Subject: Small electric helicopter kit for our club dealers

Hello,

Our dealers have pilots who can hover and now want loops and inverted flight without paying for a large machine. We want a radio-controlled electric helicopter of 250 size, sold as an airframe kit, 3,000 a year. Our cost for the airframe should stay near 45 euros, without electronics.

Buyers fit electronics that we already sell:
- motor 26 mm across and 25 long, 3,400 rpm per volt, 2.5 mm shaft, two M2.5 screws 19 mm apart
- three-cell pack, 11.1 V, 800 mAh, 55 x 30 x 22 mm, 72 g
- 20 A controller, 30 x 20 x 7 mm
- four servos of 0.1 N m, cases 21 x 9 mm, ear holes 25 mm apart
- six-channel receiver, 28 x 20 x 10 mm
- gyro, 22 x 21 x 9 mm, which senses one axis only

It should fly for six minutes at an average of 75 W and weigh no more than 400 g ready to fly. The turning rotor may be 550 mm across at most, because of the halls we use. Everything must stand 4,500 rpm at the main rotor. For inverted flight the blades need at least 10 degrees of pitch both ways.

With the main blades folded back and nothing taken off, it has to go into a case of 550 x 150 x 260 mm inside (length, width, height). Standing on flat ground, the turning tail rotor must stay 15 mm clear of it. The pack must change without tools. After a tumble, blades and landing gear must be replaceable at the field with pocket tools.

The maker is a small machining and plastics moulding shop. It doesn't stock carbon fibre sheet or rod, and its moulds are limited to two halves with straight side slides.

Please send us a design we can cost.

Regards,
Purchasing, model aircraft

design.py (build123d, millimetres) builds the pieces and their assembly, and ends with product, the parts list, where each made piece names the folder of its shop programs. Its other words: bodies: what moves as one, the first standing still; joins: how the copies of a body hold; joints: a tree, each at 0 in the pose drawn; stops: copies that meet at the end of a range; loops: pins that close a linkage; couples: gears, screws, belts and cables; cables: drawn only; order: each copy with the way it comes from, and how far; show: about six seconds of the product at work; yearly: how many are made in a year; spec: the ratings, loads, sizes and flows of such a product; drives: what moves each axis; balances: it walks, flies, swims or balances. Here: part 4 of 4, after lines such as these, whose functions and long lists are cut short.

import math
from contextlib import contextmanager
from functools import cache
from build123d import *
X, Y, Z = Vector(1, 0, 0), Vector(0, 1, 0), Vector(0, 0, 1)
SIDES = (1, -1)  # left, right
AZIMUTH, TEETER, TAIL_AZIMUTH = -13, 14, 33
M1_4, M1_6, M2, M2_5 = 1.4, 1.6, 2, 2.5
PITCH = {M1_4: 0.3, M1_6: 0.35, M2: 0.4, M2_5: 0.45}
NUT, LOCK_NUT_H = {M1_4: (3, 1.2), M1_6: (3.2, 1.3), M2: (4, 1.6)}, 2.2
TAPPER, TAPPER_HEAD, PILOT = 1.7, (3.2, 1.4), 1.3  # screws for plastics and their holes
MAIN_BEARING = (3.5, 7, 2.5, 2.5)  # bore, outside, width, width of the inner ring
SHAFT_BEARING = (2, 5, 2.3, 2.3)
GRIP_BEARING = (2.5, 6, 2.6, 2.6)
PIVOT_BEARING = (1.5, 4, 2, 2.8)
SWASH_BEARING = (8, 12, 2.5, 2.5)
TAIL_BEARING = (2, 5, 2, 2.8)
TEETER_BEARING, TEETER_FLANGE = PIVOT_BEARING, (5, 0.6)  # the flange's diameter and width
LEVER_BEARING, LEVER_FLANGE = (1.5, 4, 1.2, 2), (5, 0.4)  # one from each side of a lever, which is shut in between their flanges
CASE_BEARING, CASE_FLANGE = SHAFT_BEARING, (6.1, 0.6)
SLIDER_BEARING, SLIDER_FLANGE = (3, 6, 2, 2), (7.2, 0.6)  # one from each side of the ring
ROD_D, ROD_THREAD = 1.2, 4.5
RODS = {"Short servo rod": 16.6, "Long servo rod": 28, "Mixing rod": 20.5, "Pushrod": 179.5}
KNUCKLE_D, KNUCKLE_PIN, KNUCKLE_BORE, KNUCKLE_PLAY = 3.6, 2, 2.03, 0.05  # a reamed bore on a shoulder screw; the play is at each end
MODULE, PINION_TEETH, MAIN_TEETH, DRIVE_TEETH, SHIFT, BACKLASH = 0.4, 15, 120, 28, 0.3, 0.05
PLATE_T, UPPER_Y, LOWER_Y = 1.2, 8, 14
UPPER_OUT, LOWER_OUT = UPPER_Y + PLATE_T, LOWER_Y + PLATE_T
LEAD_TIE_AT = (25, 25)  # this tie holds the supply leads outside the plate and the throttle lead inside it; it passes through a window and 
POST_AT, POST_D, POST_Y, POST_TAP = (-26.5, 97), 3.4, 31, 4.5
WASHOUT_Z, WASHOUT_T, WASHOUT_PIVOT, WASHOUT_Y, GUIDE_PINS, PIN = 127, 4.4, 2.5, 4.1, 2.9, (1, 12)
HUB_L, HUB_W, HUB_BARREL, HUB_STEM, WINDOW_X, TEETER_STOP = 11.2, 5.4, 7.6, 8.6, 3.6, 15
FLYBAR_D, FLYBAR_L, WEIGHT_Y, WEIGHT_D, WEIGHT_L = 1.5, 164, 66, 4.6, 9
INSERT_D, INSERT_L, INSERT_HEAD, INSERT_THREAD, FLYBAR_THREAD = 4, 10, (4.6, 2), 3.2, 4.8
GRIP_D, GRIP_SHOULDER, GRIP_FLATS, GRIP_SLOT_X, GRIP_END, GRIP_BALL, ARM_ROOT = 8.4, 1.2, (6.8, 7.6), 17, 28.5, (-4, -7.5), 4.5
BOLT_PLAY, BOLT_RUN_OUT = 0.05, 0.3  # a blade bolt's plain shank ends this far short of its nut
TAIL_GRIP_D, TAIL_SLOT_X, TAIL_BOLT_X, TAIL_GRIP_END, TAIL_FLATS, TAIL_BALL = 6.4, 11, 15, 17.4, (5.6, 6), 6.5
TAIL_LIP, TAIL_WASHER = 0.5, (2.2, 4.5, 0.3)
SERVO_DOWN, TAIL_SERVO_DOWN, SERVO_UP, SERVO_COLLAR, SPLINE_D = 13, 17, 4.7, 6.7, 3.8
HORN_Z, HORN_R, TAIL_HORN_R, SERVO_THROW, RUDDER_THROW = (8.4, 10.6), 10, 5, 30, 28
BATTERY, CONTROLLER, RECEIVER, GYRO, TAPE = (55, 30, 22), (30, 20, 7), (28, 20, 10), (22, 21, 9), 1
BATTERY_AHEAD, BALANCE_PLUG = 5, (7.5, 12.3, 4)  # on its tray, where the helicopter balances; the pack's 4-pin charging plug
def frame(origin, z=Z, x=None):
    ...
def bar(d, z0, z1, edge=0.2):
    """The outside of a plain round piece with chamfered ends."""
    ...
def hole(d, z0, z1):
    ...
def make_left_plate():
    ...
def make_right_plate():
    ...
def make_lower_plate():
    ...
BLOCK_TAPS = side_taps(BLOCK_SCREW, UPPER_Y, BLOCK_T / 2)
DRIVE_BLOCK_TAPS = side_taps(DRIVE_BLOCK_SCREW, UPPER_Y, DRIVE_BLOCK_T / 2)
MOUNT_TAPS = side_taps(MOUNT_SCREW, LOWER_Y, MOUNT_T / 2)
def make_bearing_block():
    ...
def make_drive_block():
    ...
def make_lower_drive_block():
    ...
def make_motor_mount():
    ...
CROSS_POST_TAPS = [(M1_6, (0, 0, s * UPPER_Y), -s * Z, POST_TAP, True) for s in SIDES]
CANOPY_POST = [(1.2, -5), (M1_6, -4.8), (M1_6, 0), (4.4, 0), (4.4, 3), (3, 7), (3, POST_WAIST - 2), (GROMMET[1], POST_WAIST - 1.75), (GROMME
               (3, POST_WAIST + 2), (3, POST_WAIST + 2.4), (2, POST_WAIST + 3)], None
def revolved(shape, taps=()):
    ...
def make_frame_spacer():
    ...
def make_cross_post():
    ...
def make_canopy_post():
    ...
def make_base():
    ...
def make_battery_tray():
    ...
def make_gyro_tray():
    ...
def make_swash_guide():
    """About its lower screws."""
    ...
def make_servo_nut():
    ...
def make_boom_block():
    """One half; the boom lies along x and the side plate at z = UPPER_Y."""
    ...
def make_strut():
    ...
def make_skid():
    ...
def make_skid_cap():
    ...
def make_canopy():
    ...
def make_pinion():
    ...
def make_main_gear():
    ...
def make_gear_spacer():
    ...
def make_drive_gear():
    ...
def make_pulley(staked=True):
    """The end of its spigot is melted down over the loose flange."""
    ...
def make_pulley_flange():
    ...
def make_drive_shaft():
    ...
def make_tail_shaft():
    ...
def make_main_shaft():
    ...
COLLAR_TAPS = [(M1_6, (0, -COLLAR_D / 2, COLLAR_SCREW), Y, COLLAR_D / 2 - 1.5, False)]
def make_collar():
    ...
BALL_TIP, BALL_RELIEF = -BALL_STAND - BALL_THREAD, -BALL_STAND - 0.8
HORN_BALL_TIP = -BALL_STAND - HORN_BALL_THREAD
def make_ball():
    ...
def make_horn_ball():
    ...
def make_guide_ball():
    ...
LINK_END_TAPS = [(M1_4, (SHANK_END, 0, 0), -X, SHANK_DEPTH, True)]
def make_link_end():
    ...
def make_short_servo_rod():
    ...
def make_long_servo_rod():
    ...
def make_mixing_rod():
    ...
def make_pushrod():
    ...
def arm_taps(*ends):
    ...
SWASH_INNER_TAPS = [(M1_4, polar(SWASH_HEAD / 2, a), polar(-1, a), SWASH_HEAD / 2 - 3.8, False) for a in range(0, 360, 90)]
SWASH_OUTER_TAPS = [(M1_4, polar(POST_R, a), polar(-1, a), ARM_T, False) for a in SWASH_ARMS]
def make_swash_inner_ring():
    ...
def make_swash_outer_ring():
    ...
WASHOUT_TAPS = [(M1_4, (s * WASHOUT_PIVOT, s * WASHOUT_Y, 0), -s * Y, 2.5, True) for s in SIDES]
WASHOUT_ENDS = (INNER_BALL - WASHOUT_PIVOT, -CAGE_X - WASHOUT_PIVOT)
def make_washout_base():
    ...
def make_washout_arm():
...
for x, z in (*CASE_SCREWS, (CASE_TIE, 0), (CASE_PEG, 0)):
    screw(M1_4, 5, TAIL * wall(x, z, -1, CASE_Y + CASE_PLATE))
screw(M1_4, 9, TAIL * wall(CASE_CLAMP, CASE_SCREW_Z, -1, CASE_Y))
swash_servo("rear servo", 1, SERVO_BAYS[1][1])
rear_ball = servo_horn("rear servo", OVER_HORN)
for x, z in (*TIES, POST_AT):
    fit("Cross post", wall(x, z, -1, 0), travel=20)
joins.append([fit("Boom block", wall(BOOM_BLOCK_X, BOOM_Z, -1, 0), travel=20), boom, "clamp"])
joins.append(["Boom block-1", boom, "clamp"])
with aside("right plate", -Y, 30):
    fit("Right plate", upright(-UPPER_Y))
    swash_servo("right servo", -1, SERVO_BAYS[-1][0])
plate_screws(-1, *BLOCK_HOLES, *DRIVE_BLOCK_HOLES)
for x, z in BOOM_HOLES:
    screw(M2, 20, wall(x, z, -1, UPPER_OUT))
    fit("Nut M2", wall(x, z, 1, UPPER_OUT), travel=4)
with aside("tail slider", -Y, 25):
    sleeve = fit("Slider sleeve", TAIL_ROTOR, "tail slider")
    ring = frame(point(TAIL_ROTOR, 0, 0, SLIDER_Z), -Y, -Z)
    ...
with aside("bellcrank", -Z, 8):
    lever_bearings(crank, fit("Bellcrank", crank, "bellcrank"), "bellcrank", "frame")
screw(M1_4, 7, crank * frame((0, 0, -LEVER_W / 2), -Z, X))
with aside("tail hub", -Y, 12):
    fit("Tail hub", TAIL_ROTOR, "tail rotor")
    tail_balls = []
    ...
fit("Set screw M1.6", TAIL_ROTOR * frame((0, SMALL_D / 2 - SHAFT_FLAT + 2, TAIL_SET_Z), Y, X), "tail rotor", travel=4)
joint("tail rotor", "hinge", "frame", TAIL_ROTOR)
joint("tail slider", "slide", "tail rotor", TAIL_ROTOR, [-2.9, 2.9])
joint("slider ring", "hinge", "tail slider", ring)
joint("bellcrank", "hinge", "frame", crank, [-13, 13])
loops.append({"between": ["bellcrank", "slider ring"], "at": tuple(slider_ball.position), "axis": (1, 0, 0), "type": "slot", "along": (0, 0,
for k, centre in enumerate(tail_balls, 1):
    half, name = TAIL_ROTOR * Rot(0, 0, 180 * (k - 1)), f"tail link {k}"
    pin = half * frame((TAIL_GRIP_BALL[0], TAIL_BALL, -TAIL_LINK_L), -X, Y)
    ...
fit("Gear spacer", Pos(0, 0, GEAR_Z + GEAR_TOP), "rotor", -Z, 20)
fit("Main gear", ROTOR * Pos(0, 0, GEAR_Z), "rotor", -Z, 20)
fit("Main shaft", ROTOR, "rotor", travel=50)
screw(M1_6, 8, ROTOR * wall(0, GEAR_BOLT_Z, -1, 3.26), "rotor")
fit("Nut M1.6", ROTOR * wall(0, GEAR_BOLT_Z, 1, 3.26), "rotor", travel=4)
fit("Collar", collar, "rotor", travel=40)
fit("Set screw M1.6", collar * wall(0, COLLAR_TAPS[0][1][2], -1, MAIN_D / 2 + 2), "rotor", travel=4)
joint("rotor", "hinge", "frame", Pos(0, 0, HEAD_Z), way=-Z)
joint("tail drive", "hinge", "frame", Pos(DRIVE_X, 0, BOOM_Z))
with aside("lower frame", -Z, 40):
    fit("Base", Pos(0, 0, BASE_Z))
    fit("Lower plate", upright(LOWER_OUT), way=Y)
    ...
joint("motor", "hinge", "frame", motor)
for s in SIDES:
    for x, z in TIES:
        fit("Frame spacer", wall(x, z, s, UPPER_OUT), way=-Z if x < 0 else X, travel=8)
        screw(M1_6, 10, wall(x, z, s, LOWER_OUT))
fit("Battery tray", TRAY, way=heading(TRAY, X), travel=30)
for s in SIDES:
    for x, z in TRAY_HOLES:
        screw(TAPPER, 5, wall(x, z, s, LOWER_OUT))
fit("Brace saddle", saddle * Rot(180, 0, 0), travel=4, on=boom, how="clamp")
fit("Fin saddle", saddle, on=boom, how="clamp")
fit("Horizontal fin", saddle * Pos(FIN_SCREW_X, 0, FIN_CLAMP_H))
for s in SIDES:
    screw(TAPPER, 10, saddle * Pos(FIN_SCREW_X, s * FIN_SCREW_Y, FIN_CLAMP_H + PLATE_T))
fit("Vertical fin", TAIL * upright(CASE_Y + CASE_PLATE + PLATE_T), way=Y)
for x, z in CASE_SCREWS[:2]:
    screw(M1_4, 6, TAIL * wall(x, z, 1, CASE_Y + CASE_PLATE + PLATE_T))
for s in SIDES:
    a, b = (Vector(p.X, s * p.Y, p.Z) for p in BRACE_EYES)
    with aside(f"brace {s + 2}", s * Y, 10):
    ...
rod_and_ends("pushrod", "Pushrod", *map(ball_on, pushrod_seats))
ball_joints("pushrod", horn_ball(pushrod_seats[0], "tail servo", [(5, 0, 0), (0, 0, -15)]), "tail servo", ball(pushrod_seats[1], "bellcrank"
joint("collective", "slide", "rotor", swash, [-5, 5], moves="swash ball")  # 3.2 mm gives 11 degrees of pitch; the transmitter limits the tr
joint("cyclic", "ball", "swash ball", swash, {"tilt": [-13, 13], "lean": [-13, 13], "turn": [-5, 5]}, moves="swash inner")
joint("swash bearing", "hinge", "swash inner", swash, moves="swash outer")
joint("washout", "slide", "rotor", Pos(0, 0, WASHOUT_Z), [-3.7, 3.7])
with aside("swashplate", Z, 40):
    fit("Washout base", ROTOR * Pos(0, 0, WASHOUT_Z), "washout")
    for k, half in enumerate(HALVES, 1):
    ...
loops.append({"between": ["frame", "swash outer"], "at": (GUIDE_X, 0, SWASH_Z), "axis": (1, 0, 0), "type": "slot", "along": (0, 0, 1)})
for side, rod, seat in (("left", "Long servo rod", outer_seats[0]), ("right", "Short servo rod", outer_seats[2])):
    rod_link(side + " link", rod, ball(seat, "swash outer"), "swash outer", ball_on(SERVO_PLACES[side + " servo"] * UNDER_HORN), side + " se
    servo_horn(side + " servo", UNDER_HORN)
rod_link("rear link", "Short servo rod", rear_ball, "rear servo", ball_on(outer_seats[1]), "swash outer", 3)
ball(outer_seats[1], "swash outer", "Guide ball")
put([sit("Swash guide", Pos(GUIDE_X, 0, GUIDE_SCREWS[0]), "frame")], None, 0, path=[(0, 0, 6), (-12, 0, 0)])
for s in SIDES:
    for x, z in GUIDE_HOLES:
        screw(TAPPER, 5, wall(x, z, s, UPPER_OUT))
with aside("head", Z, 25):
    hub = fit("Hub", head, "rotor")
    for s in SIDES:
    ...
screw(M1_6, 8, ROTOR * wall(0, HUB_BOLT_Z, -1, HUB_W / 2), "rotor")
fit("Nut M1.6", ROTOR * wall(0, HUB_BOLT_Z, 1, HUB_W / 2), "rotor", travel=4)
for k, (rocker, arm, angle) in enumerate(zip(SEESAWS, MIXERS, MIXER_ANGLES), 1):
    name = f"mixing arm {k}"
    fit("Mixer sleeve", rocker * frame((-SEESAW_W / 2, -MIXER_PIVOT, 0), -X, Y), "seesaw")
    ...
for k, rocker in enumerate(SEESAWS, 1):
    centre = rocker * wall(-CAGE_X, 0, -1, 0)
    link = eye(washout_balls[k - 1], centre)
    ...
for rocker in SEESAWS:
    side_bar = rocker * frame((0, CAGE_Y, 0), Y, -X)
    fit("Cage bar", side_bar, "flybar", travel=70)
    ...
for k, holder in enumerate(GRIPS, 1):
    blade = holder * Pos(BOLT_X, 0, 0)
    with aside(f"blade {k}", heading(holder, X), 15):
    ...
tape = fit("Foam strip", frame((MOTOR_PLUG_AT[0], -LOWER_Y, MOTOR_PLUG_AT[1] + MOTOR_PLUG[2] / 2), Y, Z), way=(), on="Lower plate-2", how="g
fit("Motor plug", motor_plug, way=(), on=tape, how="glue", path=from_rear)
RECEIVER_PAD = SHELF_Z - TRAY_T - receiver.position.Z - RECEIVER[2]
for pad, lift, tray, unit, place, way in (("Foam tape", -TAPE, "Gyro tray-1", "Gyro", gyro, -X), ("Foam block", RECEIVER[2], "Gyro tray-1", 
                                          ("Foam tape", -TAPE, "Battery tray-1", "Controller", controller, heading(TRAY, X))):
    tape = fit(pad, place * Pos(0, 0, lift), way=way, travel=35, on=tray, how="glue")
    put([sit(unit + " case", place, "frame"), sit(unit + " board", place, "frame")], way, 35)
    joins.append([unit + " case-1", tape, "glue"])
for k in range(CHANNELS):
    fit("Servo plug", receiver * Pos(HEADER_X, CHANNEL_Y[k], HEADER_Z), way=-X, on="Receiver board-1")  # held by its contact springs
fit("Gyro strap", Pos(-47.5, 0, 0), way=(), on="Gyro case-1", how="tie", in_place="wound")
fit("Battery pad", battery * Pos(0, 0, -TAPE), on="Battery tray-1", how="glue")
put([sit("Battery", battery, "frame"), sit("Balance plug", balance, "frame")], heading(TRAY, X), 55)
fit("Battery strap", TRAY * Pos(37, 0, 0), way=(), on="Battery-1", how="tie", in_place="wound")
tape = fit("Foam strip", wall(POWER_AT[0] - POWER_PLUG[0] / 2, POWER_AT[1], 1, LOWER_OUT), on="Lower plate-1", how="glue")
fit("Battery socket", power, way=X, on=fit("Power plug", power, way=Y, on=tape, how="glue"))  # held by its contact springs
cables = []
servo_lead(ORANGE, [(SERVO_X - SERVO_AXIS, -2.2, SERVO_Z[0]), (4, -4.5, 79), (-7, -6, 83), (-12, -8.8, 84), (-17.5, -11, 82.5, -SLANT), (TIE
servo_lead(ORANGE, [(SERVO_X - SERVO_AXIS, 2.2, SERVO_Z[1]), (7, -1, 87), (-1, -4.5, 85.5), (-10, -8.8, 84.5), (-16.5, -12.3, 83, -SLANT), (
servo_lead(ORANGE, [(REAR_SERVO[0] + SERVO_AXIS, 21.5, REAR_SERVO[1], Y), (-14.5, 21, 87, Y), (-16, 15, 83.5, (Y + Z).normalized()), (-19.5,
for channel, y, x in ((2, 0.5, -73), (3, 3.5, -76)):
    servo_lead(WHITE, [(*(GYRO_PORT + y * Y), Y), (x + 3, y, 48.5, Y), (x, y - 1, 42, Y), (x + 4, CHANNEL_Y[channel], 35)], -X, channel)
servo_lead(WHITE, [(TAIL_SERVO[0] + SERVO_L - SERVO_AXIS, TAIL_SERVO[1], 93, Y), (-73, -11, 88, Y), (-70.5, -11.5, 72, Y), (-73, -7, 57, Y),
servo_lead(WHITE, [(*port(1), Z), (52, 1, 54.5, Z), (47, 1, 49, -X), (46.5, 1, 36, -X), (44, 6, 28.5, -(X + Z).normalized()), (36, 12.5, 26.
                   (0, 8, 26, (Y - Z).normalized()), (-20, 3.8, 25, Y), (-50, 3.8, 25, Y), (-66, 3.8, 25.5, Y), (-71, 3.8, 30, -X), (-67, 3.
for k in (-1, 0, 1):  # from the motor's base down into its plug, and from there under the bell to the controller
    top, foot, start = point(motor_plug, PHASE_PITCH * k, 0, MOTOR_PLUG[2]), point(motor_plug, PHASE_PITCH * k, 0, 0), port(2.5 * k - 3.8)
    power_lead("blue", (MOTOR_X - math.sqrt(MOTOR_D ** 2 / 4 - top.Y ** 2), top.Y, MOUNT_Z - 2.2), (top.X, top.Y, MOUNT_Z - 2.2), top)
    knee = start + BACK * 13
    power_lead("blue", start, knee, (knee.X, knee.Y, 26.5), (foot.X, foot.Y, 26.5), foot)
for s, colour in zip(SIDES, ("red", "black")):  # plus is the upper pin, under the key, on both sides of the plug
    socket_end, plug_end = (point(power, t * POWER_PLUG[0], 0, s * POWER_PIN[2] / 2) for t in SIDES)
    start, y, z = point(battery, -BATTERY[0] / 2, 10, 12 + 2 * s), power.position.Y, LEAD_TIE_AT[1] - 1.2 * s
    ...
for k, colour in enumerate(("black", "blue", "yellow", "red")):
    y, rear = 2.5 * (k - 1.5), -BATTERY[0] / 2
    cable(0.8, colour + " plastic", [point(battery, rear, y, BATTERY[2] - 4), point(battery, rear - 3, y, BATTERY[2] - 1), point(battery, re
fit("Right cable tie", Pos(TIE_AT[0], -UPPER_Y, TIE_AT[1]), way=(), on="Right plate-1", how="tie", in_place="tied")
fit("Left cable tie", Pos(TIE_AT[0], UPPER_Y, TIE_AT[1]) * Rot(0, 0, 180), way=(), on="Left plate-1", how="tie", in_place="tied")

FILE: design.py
fit("Lower cable tie", frame((LEAD_TIE_AT[0], LOWER_Y, LEAD_TIE_AT[1]), X, Z), way=(), on="Lower plate-1", how="tie", in_place="tied")

# Canopy
for s in SIDES:
    fit("Canopy post", wall(*POST_AT, s, UPPER_OUT), travel=8)
fit("Canopy", Location(), way=X, travel=170)
for s in SIDES:
    fit("Grommet", wall(*POST_AT, s, POST_Y), travel=5)


def copies(piece, shape):
    return [place * shape for place in places[piece]]


if __name__ == "__main__":
    assembly = Compound(children=[
        *copies("Left plate", make_left_plate()),  # Left plate
        *copies("Servo", make_servo_case(SERVO_DOWN)),  # Servo
        *copies("Servo output", make_servo_output()),  # Servo output
        *copies("Servo nut", make_servo_nut()),  # Servo nut
        *copies("Tapping screw 6", make_screw(TAPPER, 6, TAPPER_HEAD, 1.3)),  # Tapping screw 6
        *copies("Servo horn", make_horn(HORN_R)),  # Servo horn
        *copies("Horn ball", make_horn_ball()),  # Horn ball
        *copies("Nut M1.4", make_nut(M1_4)),  # Nut M1.4
        *copies("Screw M1.6x4", make_screw(M1_6, 4)),  # Screw M1.6x4
        *copies("Bearing block", make_bearing_block()),  # Bearing block
        *copies("Main bearing outer", make_outer_ring(MAIN_BEARING)),  # Main bearing outer
        *copies("Main bearing inner", make_inner_ring(MAIN_BEARING)),  # Main bearing inner
        *copies("Drive shaft", make_drive_shaft()),  # Drive shaft
        *copies("Pulley", make_pulley()),  # Pulley
        *copies("Pulley flange", make_pulley_flange()),  # Pulley flange
        *copies("Lower drive block", make_lower_drive_block()),  # Lower drive block
        *copies("Shaft bearing outer", make_outer_ring(SHAFT_BEARING)),  # Shaft bearing outer
        *copies("Shaft bearing inner", make_inner_ring(SHAFT_BEARING)),  # Shaft bearing inner
        *copies("Drive block", make_drive_block()),  # Drive block
        *copies("Drive gear", make_drive_gear()),  # Drive gear
        *copies("E-clip", make_clip()),  # E-clip
        *copies("Cross post", make_cross_post()),  # Cross post
        *copies("Boom block", make_boom_block()),  # Boom block
        *copies("Boom", make_boom()),  # Boom
        *copies("Servo clamp", make_servo_clamp()),  # Servo clamp
        *copies("Rod guide", make_rod_guide()),  # Rod guide
        *copies("Screw M1.4x6", make_screw(M1_4, 6)),  # Screw M1.4x6
        *copies("Tail servo", make_servo_case(TAIL_SERVO_DOWN)),  # Tail servo
        *copies("Tail servo output", make_servo_output()),  # Tail servo output
        *copies("Tail servo horn", make_horn(TAIL_HORN_R, 11)),  # Tail servo horn
        *copies("Screw M1.6x8", make_screw(M1_6, 8)),  # Screw M1.6x8
        *copies("Nut M1.6", make_nut(M1_6)),  # Nut M1.6
        *copies("Tail case", make_tail_case()),  # Tail case
        *copies("Left tail plate", make_left_tail_plate()),  # Left tail plate
        *copies("Tail shaft", make_tail_shaft()),  # Tail shaft
        *copies("Tail tie", make_tail_tie()),  # Tail tie
        *copies("Right tail plate", make_right_tail_plate()),  # Right tail plate
        *copies("Slider sleeve", make_slider_sleeve()),  # Slider sleeve
        *copies("Slider ring", make_slider_ring()),  # Slider ring
        *copies("Case bearing outer", make_outer_ring(CASE_BEARING, CASE_FLANGE)),  # Case bearing outer
        *copies("Case bearing inner", make_inner_ring(CASE_BEARING)),  # Case bearing inner
        *copies("Slider bearing outer", make_outer_ring(SLIDER_BEARING, SLIDER_FLANGE)),  # Slider bearing outer
        *copies("Slider bearing inner", make_inner_ring(SLIDER_BEARING)),  # Slider bearing inner
        *copies("Ball", make_ball()),  # Ball
        *copies("Yoke", make_yoke()),  # Yoke
        *copies("Bellcrank", make_bellcrank()),  # Bellcrank
        *copies("Lever bearing outer", make_outer_ring(LEVER_BEARING, LEVER_FLANGE)),  # Lever bearing outer
        *copies("Lever bearing inner", make_inner_ring(LEVER_BEARING)),  # Lever bearing inner
        *copies("Pivot bearing outer", make_outer_ring(PIVOT_BEARING)),  # Pivot bearing outer
        *copies("Pivot bearing inner", make_inner_ring(PIVOT_BEARING)),  # Pivot bearing inner
        *copies("Screw M1.4x5", make_screw(M1_4, 5)),  # Screw M1.4x5
        *copies("Tail hub", make_tail_hub()),  # Tail hub
        *copies("Tail grip", make_tail_grip()),  # Tail grip
        *copies("Tail bearing outer", make_outer_ring(TAIL_BEARING)),  # Tail bearing outer
        *copies("Tail bearing inner", make_inner_ring(TAIL_BEARING)),  # Tail bearing inner
        *copies("Tail spacer", make_tail_spacer()),  # Tail spacer
        *copies("Tail washer", revolved((hole(TAIL_WASHER[1], 0, TAIL_WASHER[2]), hole(TAIL_WASHER[0], 0, TAIL_WASHER[2])))),  # Tail washer
        *copies("Cap screw M2x8", make_cap_screw(M2, 8)),  # Cap screw M2x8
        *copies("Screw M1.4x7", make_screw(M1_4, 7)),  # Screw M1.4x7
        *copies("Set screw M1.6", make_set_screw(M1_6, 2)),  # Set screw M1.6
        *copies("Tail link", make_tail_link()),  # Tail link
        *copies("Short collar screw", make_collar_screw(SHORT_COLLAR)),  # Short collar screw
        *copies("Tail blade", make_tail_blade()),  # Tail blade
        *copies("Cap screw M1.6x8", make_cap_screw(M1_6, 8)),  # Cap screw M1.6x8
        *copies("Tail weight", make_tail_weight()),  # Tail weight
        *copies("Screw M1.4x9", make_screw(M1_4, 9)),  # Screw M1.4x9
        *copies("Belt", make_belt()),  # Belt
        *copies("Right plate", make_right_plate()),  # Right plate
        *copies("Screw M2x20", make_screw(M2, 20)),  # Screw M2x20
        *copies("Nut M2", make_nut(M2)),  # Nut M2
        *copies("Gear spacer", make_gear_spacer()),  # Gear spacer
        *copies("Main gear", make_main_gear()),  # Main gear
        *copies("Main shaft", make_main_shaft()),  # Main shaft
        *copies("Collar", make_collar()),  # Collar
        *copies("Base", make_base()),  # Base
        *copies("Lower plate", make_lower_plate()),  # Lower plate
        *copies("Motor mount", make_motor_mount()),  # Motor mount
        *copies("Motor base", make_motor_base()),  # Motor base
        *copies("Motor stator", make_motor_stator()),  # Motor stator
        *copies("Motor bell", make_motor_bell()),  # Motor bell
        *copies("Screw M2.5x6", make_screw(M2_5, 6)),  # Screw M2.5x6
        *copies("Pinion", make_pinion()),  # Pinion
        *copies("Gyro tray", make_gyro_tray()),  # Gyro tray
        *copies("Tapping screw 5", make_screw(TAPPER, 5, TAPPER_HEAD, 1.3)),  # Tapping screw 5
        *copies("Strut", make_strut()),  # Strut
        *copies("Skid", make_skid()),  # Skid
        *copies("Skid cap", make_skid_cap()),  # Skid cap
        *copies("Frame spacer", make_frame_spacer()),  # Frame spacer
        *copies("Screw M1.6x10", make_screw(M1_6, 10)),  # Screw M1.6x10
        *copies("Battery tray", make_battery_tray()),  # Battery tray
        *copies("Brace saddle", make_brace_saddle()),  # Brace saddle
        *copies("Fin saddle", make_fin_saddle()),  # Fin saddle
        *copies("Horizontal fin", make_horizontal_fin()),  # Horizontal fin
        *copies("Tapping screw 10", make_screw(TAPPER, 10, TAPPER_HEAD, 1.3)),  # Tapping screw 10
        *copies("Vertical fin", make_vertical_fin()),  # Vertical fin
        *copies("Brace", make_brace()),  # Brace
        *copies("Brace end", make_brace_end()),  # Brace end
        *copies("Pushrod", make_pushrod()),  # Pushrod
        *copies("Link end", make_link_end()),  # Link end
        *copies("Washout base", make_washout_base()),  # Washout base
        *copies("Washout arm", make_washout_arm()),  # Washout arm
        *copies("Radius link", make_radius_link()),  # Radius link
        *copies("Long collar screw", make_collar_screw(LONG_COLLAR)),  # Long collar screw
        *copies("Swash inner ring", make_swash_inner_ring()),  # Swash inner ring
        *copies("Uniball race", make_uniball_race()),  # Uniball race
        *copies("Uniball", make_uniball()),  # Uniball
        *copies("Mixing rod", make_mixing_rod()),  # Mixing rod
        *copies("Swash outer ring", make_swash_outer_ring()),  # Swash outer ring
        *copies("Swash bearing outer", make_outer_ring(SWASH_BEARING)),  # Swash bearing outer
        *copies("Swash bearing inner", make_inner_ring(SWASH_BEARING)),  # Swash bearing inner
        *copies("Long servo rod", make_long_servo_rod()),  # Long servo rod
        *copies("Short servo rod", make_short_servo_rod()),  # Short servo rod
        *copies("Guide ball", make_guide_ball()),  # Guide ball
        *copies("Swash guide", make_swash_guide()),  # Swash guide
        *copies("Hub", make_hub()),  # Hub
        *copies("Guide pin", revolved((bar(PIN[0], 0, PIN[1], 0.1), None))),  # Guide pin
        *copies("Teeter bearing outer", make_outer_ring(TEETER_BEARING, TEETER_FLANGE)),  # Teeter bearing outer
        *copies("Teeter bearing inner", make_inner_ring(TEETER_BEARING)),  # Teeter bearing inner
        *copies("Seesaw", make_seesaw()),  # Seesaw
        *copies("Screw M1.4x4.5", make_screw(M1_4, 4.5)),  # Screw M1.4x4.5
        *copies("Spindle", make_spindle()),  # Spindle
        *copies("Damper", make_damper()),  # Damper
        *copies("Spindle shim", make_spindle_shim()),  # Spindle shim
        *copies("Main grip", make_main_grip()),  # Main grip
        *copies("Grip bearing outer", make_outer_ring(GRIP_BEARING)),  # Grip bearing outer
        *copies("Grip bearing inner", make_inner_ring(GRIP_BEARING)),  # Grip bearing inner
        *copies("Thrust spacer", make_thrust_spacer()),  # Thrust spacer
        *copies("Thrust bearing seat", make_thrust_seat()),  # Thrust bearing seat
        *copies("Thrust bearing runner", make_thrust_runner()),  # Thrust bearing runner
        *copies("End washer", revolved(END_WASHER)),  # End washer
        *copies("Cap screw M1.6x4", make_cap_screw(M1_6, 4)),  # Cap screw M1.6x4
        *copies("Button", make_button()),  # Button
        *copies("Flybar", make_flybar()),  # Flybar
        *copies("Mixer sleeve", make_mixer_sleeve()),  # Mixer sleeve
        *copies("Mixing arm", make_mixing_arm()),  # Mixing arm
        *copies("Screw M1.4x9.5", make_screw(M1_4, 9.5)),  # Screw M1.4x9.5
        *copies("Pitch link", make_pitch_link()),  # Pitch link
        *copies("Cage rod", make_cage_rod()),  # Cage rod
        *copies("Flybar link", make_flybar_link()),  # Flybar link
        *copies("Cage bar", make_cage_bar()),  # Cage bar
        *copies("Flybar sleeve", make_flybar_sleeve()),  # Flybar sleeve
        *copies("Flybar weight", make_flybar_weight()),  # Flybar weight
        *copies("Set screw M2", make_set_screw(M2, 3)),  # Set screw M2
        *copies("Paddle", make_paddle()),  # Paddle
        *copies("Paddle insert", make_paddle_insert()),  # Paddle insert
        *copies("Main blade", make_main_blade()),  # Main blade
        *copies("Nose wire", make_nose_wire()),  # Nose wire
        *copies("Blade bush", make_blade_bush()),  # Blade bush
        *copies("Cap screw M2x12", make_cap_screw(M2, 12)),  # Cap screw M2x12
        *copies("Lock nut M2", make_lock_nut()),  # Lock nut M2
        *copies("Foam strip", make_block(POWER_PLUG[0] - 1, POWER_PLUG[2] - 2, TAPE)),  # Foam strip
        *copies("Motor plug", make_motor_plug()),  # Motor plug
        *copies("Foam tape", make_block(20, 18, TAPE)),  # Foam tape
        *copies("Gyro case", make_gyro_case()),  # Gyro case
        *copies("Gyro board", make_gyro_board()),  # Gyro board
        *copies("Foam block", make_block(24, 15, RECEIVER_PAD)),  # Foam block
        *copies("Receiver case", make_unit_case(RECEIVER, 0.8, (15.6, 8.2))),  # Receiver case
        *copies("Receiver board", make_unit_board(RECEIVER, 0.8, HEADER_X, RECEIVER_CHIPS, HEADER_PINS)),  # Receiver board
        *copies("Controller case", make_unit_case(CONTROLLER, 0.4, (16, 4))),  # Controller case
        *copies("Controller board", make_unit_board(CONTROLLER, 0.4, 0.4 - CONTROLLER[0] / 2, CONTROLLER_CHIPS)),  # Controller board
        *copies("Servo plug", make_servo_plug()),  # Servo plug
        *copies("Gyro strap", make_strap(*GYRO_STRAP)),  # Gyro strap
        *copies("Battery pad", make_block(20, 18, TAPE)),  # Battery pad
        *copies("Battery", make_block(*BATTERY, 2)),  # Battery
        *copies("Balance plug", make_block(*BALANCE_PLUG, 0.4)),  # Balance plug
        *copies("Battery strap", make_strap(*BATTERY_STRAP)),  # Battery strap
        *copies("Power plug", make_power_plug(Mode.ADD)),  # Power plug
        *copies("Battery socket", make_power_plug(Mode.SUBTRACT)),  # Battery socket
        *copies("Right cable tie", make_cable_tie(5.6)),  # Right cable tie
        *copies("Left cable tie", make_cable_tie(3.6)),  # Left cable tie
        *copies("Lower cable tie", make_cable_tie(3.6, lead_inside=True)),  # Lower cable tie
        *copies("Canopy post", make_canopy_post()),  # Canopy post
        *copies("Canopy", make_canopy()),  # Canopy
        *copies("Grommet", make_grommet()),  # Grommet
    ])


def threads(holes=(), studs=()):
    """Tapped holes as for tap(), and outside threads (size, z0, z1)."""
    return ([{"male": False, "d": d, "pitch": PITCH[d], "from": tuple(at), "to": tuple(Vector(at) + way * depth)} for d, at, way, depth, _ in holes]
            + [{"male": True, "d": d, "pitch": PITCH[d], "from": (0, 0, z0), "to": (0, 0, z1)} for d, z0, z1 in studs])


def made(kind, names):
    """names: each piece with its threads, if it has any."""
    return {name: {"folder": name.lower().replace(" ", "_"), "material": kind[0], "finish": kind[1], **({"threads": listed} if listed else {})} for name, listed in names.items()}


def bought(name, finish, grams, material=None, **more):
    return {"bought": name, "finish": finish, "grams": grams, **({"material": material} if material else {}), **more}


CARBON = ("phenolic laminate", "black plastic")
BLACK_ALLOY, BRIGHT_ALLOY = ("aluminium 6061-T6", "black anodised"), ("aluminium 6061-T6", "aluminium")
NYLON, BRASS, STAINLESS = ("PA6", "black plastic"), ("brass C360", "brass"), ("stainless steel 303", "stainless steel")
SHAFTING, WIRE = ("hardened shaft steel", "steel"), ("stainless steel 304", "stainless steel")
BALL_STUD = threads(studs=[(M1_4, BALL_RELIEF, BALL_TIP)])
SERVO_NAME, TAIL_SERVO_NAME = "hobby servo, sub-micro 5 g, 5 V, 0.1 N m, 0.11 s", "hobby servo, digital sub-micro 7 g, 5 V, 0.1 N m, 0.07 s"
MOTOR_NAME, BATTERY_NAME = "brushless outrunner motor 26 x 25, 3400 KV, 11.1 V, 20 A, shaft 2.5", "lithium polymer pack, 3 cells, 11.1 V, 800 mAh, 30 C, with balance lead"
THRUST_NAME = "thrust ball bearing 2.5 x 6 x 3, grooved"
GYRO_NAME, RECEIVER_NAME, CONTROLLER_NAME = "heading-hold gyro 5 V 80 mA", "radio receiver 2.4 GHz, 6 channels, 5 V", "brushless speed controller 11.1 V 20 A with 5 V 3 A regulator, low-voltage and overheat cut-off"
BEARINGS = {"Main": ("shielded", MAIN_BEARING), "Shaft": ("shielded", SHAFT_BEARING), "Grip": ("shielded", GRIP_BEARING), "Pivot": ("shielded", PIVOT_BEARING), "Swash": ("open", SWASH_BEARING),
            "Tail": ("shielded", TAIL_BEARING), "Teeter": ("flanged shielded", TEETER_BEARING), "Lever": ("flanged open", LEVER_BEARING), "Case": ("flanged shielded", CASE_BEARING),
            "Slider": ("flanged open", SLIDER_BEARING)}

pieces = {
    **made(CARBON, dict.fromkeys(["Left plate", "Right plate", "Lower plate", "Horizontal fin", "Vertical fin"])),
    **made(BLACK_ALLOY, {"Brace": None}),
    **made(BRIGHT_ALLOY, {"Bearing block": threads(BLOCK_TAPS), "Drive block": threads(DRIVE_BLOCK_TAPS), "Lower drive block": threads(DRIVE_BLOCK_TAPS), "Motor mount": threads(MOUNT_TAPS),
                          "Frame spacer": None, "Cross post": threads(CROSS_POST_TAPS), "Canopy post": threads(studs=[(M1_6, -PLATE_T, CANOPY_POST[0][0][1])]), "Collar": threads(COLLAR_TAPS),
                          "Pulley flange": None, "Cage rod": threads(CAGE_ROD_TAPS), "Paddle insert": threads(INSERT_TAPS), "Brace end": None, "Tail case": threads(CASE_TAPS), "Tail tie": threads(CASE_TIE_TAPS)}),
    **made(BLACK_ALLOY, {"Swash inner ring": threads(SWASH_INNER_TAPS), "Swash outer ring": threads(SWASH_OUTER_TAPS), "Washout base": threads(WASHOUT_TAPS), "Washout arm": threads(arm_taps(*WASHOUT_ENDS)),
                         "Hub": threads(HUB_TAPS), "Button": None, "Main grip": threads(grip_taps(GRIP_BALL)), "Seesaw": threads(SEESAW_TAPS), "Mixing arm": threads(arm_taps(*MIXER_ENDS)),
                         "Cage bar": threads(CAGE_BAR_TAPS), "Boom": None, "Skid": None, "Left tail plate": None, "Right tail plate": threads(CRANK_TAPS + PEG_TAPS), "Tail grip": threads(grip_taps(TAIL_GRIP_BALL)),
                         "Slider ring": threads(SLIDER_RING_TAPS), "Yoke": threads(YOKE_TAPS), "Bellcrank": threads(BELLCRANK_TAPS)}),
    **made(NYLON, {**dict.fromkeys(["Base", "Battery tray", "Gyro tray", "Swash guide", "Servo nut", "Boom block", "Strut", "Skid cap", "Servo clamp", "Fin saddle", "Brace saddle",
                                    "Pitch link", "Flybar link", "Radius link", "Tail link", "Paddle"]), "Link end": threads(LINK_END_TAPS), "Rod guide": threads(ROD_GUIDE_TAPS)}),
    **made(("acetal (POM)", "black plastic"), dict.fromkeys(["Main gear", "Drive gear", "Pulley"])),
    **made(BRASS, {"Pinion": None, "Gear spacer": None, "Spindle shim": None, "Thrust spacer": None, "Tail spacer": None, "Blade bush": None, "Mixer sleeve": None, "Flybar weight": threads(WEIGHT_TAPS), "Tail weight": threads(TAIL_WEIGHT_TAPS), "Slider sleeve": None}),
    **made(STAINLESS, {"Ball": BALL_STUD, "Horn ball": threads(studs=[(M1_4, BALL_RELIEF, HORN_BALL_TIP)]), "Guide ball": BALL_STUD, "Tail hub": threads(TAIL_HUB_TAPS)}),
    **made(SHAFTING, {"Main shaft": None, "Drive shaft": None, "Tail shaft": None, "Spindle": threads(SPINDLE_TAPS)}),
    **made(WIRE, {rod: threads(studs=[(M1_4, 0, ROD_THREAD), (M1_4, length - ROD_THREAD, length)]) for rod, length in RODS.items()}),
    **made(WIRE, {"Flybar sleeve": None}),

    **made(("stainless spring steel 301", "stainless steel"), {"Nose wire": None, "Flybar": threads(studs=[(M1_4, s * FLYBAR_L / 2, s * (FLYBAR_L / 2 - FLYBAR_THREAD)) for s in SIDES])}),
    **made(("PP-GF30", "white plastic"), {"Main blade": None}),
    **made(("PA6", "#ecd9c6 plastic"), {"Tail blade": None}),
    **made(("PP", "#f5a80c plastic"), {"Canopy": None}),
    **{f"Tapping screw {length}": {"bought": f"TAPPING {d}x{length}", "finish": "blackened steel"} for d, length in sorted(screws) if d == TAPPER},
    **{f"Screw M{d}x{length}": {"bought": f"ISO7045 M{d}x{length}", "finish": "blackened steel"} for d, length in sorted(screws) if d not in (TAPPER, M1_4)},
    **{f"Screw M{d}x{length}": bought(f"pan head screw M1.4 x {length}, cross recess", "steel", round(0.03 + 0.01 * length, 2), "steel", threads=threads(studs=[(d, 0, -length)])) for d, length in sorted(screws) if d == M1_4},
    **{f"{size} collar screw": bought(f"shoulder screw M1.4, shoulder {KNUCKLE_PIN} x {length:.2f}", "steel", round(0.06 + 0.025 * length, 2), "steel", threads=threads(studs=[(M1_4, -length, -length - 2)])) for size, length in (("Short", SHORT_COLLAR), ("Long", LONG_COLLAR))},
    **{f"{kind} bearing {ring}": {"bought": f"{form} ball bearing {d} x {outside} x {wide}" + (", extended inner ring" if inner > wide else ""), "finish": "steel", "material": "bearing steel 100Cr6",
                                  "grams": round(share * 0.0045 * (outside ** 2 - d ** 2) * wide, 2)} for kind, (form, (d, outside, wide, inner)) in BEARINGS.items() for ring, share in (("inner", 0.25), ("outer", 0.75))},
    "Thrust bearing seat": bought(THRUST_NAME, "steel", 0.22, "bearing steel 100Cr6"), "Thrust bearing runner": bought(THRUST_NAME, "steel", 0.13, "bearing steel 100Cr6"),
    **{f"Cap screw {size}": {"bought": f"ISO4762 {size}", "finish": "blackened steel"} for size in ("M1.6x4", "M2x8")},  # class 12.9: they hold the grips
    **{f"Cap screw M{d}x{length}": bought(f"socket cap screw M{d} x {length}, class 12.9, with a plain shank of {grip - BOLT_RUN_OUT:.1f}", "blackened steel", grams, "alloy steel 42CrMo4", threads=threads(studs=[(d, BOLT_RUN_OUT - grip, -length)]))
       for d, length, grip, grams in ((M1_6, 8, TAIL_FLATS[1], 0.19), (M2, 12, GRIP_FLATS[1], 0.42))},
    "Nut M1.4": bought("hexagon nut DIN 934 M1.4", "steel", 0.06, "steel", threads=threads([(M1_4, (0, 0, 0), Z, NUT[M1_4][1], False)])),
    "Nut M1.6": {"bought": "ISO4032 M1.6"}, "Nut M2": {"bought": "ISO4032 M2"}, "Lock nut M2": {"bought": "ISO10511 M2"}, "E-clip": {"bought": "DIN6799 1.5"},
    "Set screw M1.6": {"bought": "ISO4026 M1.6x2"}, "Set screw M2": {"bought": "ISO4026 M2x3"},
    "Guide pin": {"bought": "ISO2338 1x12"},
    "Tail washer": bought("washer DIN 433 2.2 x 4.5 x 0.3", "steel", 0.03, "steel"),
    "End washer": bought("washer 1.7 x 4.4 x 0.5", "steel", 0.05, "steel"),
    "Uniball": bought("spherical plain bearing 3.5 x 8 x 4.6", "steel", 0.5, "steel"), "Uniball race": bought("spherical plain bearing 3.5 x 8 x 4.6", "steel", 0.5, "steel"),
    "Damper": bought("rubber damper 2.5 x 5.5 x 3, 70 Shore A", "black rubber", 0.06, "rubber NBR"),
    "Grommet": bought("rubber grommet for a 4 mm hole, 4 x 2.5, 1 mm panel", "black rubber", 0.1, "rubber", flexible=True),
    "Belt": bought("timing belt round-tooth 1.5 mm, 2.5 wide, endless, 555 long, 370 teeth", "#b8962e rubber", 1.2, "rubber", flexible=True),
    "Servo": bought(SERVO_NAME, "grey plastic", 4.6, "PA6"), "Tail servo": bought(TAIL_SERVO_NAME, "black plastic", 6.6, "PA6"),
    **{piece: bought(name, "brass", 0.4, "brass", threads=threads(SPLINE_TAPS)) for piece, name in (("Servo output", SERVO_NAME), ("Tail servo output", TAIL_SERVO_NAME))},
    "Servo horn": bought("servo horn, single arm", "white plastic", 0.2, "acetal (POM)"),
    "Tail servo horn": bought("servo horn, double arm", "white plastic", 0.25, "acetal (POM)"),
    "Motor base": bought(MOTOR_NAME, "black anodised", 6, "aluminium", threads=threads(MOTOR_TAPS)), "Motor stator": bought(MOTOR_NAME, "copper", 16, "copper"), "Motor bell": bought(MOTOR_NAME, "grey anodised", 16, "steel"),
    "Gyro case": bought(GYRO_NAME, "aluminium", 7, "aluminium"), "Gyro board": bought(GYRO_NAME, "green plastic", 2.5, "FR4"),
    "Receiver case": bought(RECEIVER_NAME, "light grey plastic", 2.5, "ABS"), "Receiver board": bought(RECEIVER_NAME, "green plastic", 4.5, "FR4"),
    "Controller case": bought(CONTROLLER_NAME, "red plastic", 1, "PVC"), "Controller board": bought(CONTROLLER_NAME, "green plastic", 8, "FR4"),
    "Battery": bought(BATTERY_NAME, "blue plastic", 71.6), "Balance plug": bought(BATTERY_NAME, "white plastic", 0.4, "PA6"),
    "Servo plug": bought("servo plug, 3 pins at 2.54, keyed", "black plastic", 0.4, "PA6"),
    "Power plug": bought("battery plug, 2 poles, keyed, 25 A", "red plastic", 0.8, "PA6"), "Battery socket": bought("battery socket, 2 poles, keyed, 25 A", "red plastic", 0.8, "PA6"),
    "Motor plug": bought("motor connector pair, 3 bullet contacts, keyed, 30 A", "blue plastic", 1.2, "PA6"),
    **{f"{side} cable tie": bought("cable tie 2 x 70, cut short", "yellow plastic", 0.05, "PA6", flexible=True) for side in ("Left", "Right", "Lower")},
    "Foam strip": bought("double-sided foam tape 1 mm", "black rubber", 0.02, "foam"), "Battery pad": bought("self-adhesive non-slip foam pad 1 mm", "black rubber", 0.1, "foam"),
    "Foam tape": bought("double-sided foam tape 1 mm", "black rubber", 0.1, "foam"), "Foam block": bought("double-sided foam pad 4 mm", "black rubber", 0.3, "foam"),
    "Gyro strap": bought("hook-and-loop strap 9 x 110", "dark grey fabric", 0.6, "fabric", flexible=True), "Battery strap": bought("hook-and-loop strap 9 x 140", "black fabric", 0.8, "fabric", flexible=True),
}

pieces["Pulley"]["set"] = True  # staked over its flange
pieces["Canopy"]["flexible"] = True  # its ears are sprung over the posts


def flying(rotor, collective, roll, pitch, rudder, seconds):
    return {"move": {"rotor": rotor, "left servo": collective + roll - pitch / 2, "right servo": roll + pitch / 2 - collective, "rear servo": collective + pitch, "tail servo": rudder, "teeter": -TEETER},
            "seconds": seconds, "steady": True}


def pull(copy, newtons, place, x):
    """The outward pull of a blade or paddle with the rotor at 4,500 rpm."""
    return {"on": copy, "newtons": newtons, "way": tuple(heading(place, X)), "at": tuple(point(place, x, 0, 0))}


product = {
    "name": "Radio-controlled helicopter",
    "yearly": 3000,
    "pieces": pieces,
    "bodies": bodies,
    "joins": joins,  # "glue" on a bearing is retaining compound. Every screw in metal also has threadlocker, which isn't listed
    "joints": joints,
    "loops": loops,
    "couples": [{"follows": "motor", "drive": "rotor", "ratio": MAIN_TEETH / PINION_TEETH, "between": ["Pinion-1", "Main gear-1"]},
                {"follows": "tail drive", "drive": "rotor", "ratio": MAIN_TEETH / DRIVE_TEETH, "between": ["Drive gear-1", "Main gear-1"]},
                {"follows": "tail rotor", "drive": "tail drive", "ratio": 1, "between": ["Pulley-2", "Pulley-1"], "belt": "Belt-1"}],
    "drives": [{"joint": "rotor", "by": ["Motor stator-1", "Motor bell-1"], "rated": 0.2, "peak": 0.32, "speed": 25500}, *drives],
    "balances": True,
    "stops": [{"joint": "teeter", "at": s * TEETER_STOP - TEETER, "between": ["Seesaw-1", "Hub-1"]} for s in SIDES],
    # 11.1 V, 20 A at most: battery, keyed plug, speed controller (red and black leads); three blue phase leads go through a plug to the motor, which has no sensors.
    # 5 V, 3 A: the controller's regulator feeds the receiver through the throttle lead. Three receiver channels drive the swashplate servos (0.5 A each at stall),
    # two go to the gyro (rudder and gain, 80 mA), and the gyro drives the tail servo (0.6 A). Throttle hold and the receiver's failsafe stop the motor; the plug isolates it.
    # Like all flight packs this one has no fuse: the controller cuts back at 3.1 V a cell, and the pack is charged outside through its balance plug.
    "cables": cables,
    "order": order,
    "show": [flying(120, 0, 0, 0, 0, 1), flying(360, 18, 0, 0, 27, 1.25), flying(600, 5, -14, 0, 0, 1.25), flying(840, 5, 0, 16, -27, 1.25), flying(1080, -18, 0, 0, 0, 1.25)],
    "spec": {"grams": 330, "volts": 11.1, "watts": 75, "run_hours": 0.1,
             "loads": [*[pull(f"Main blade-{k + 1}", 300, places["Main blade"][k], 10) for k in (0, 1)],
                       *[pull(f"Tail blade-{k + 1}", 90, places["Tail blade"][k], 8) for k in (0, 1)], *[pull(f"Paddle-{k + 1}", 45, places["Paddle"][k], 14) for k in (0, 1)]]},
}
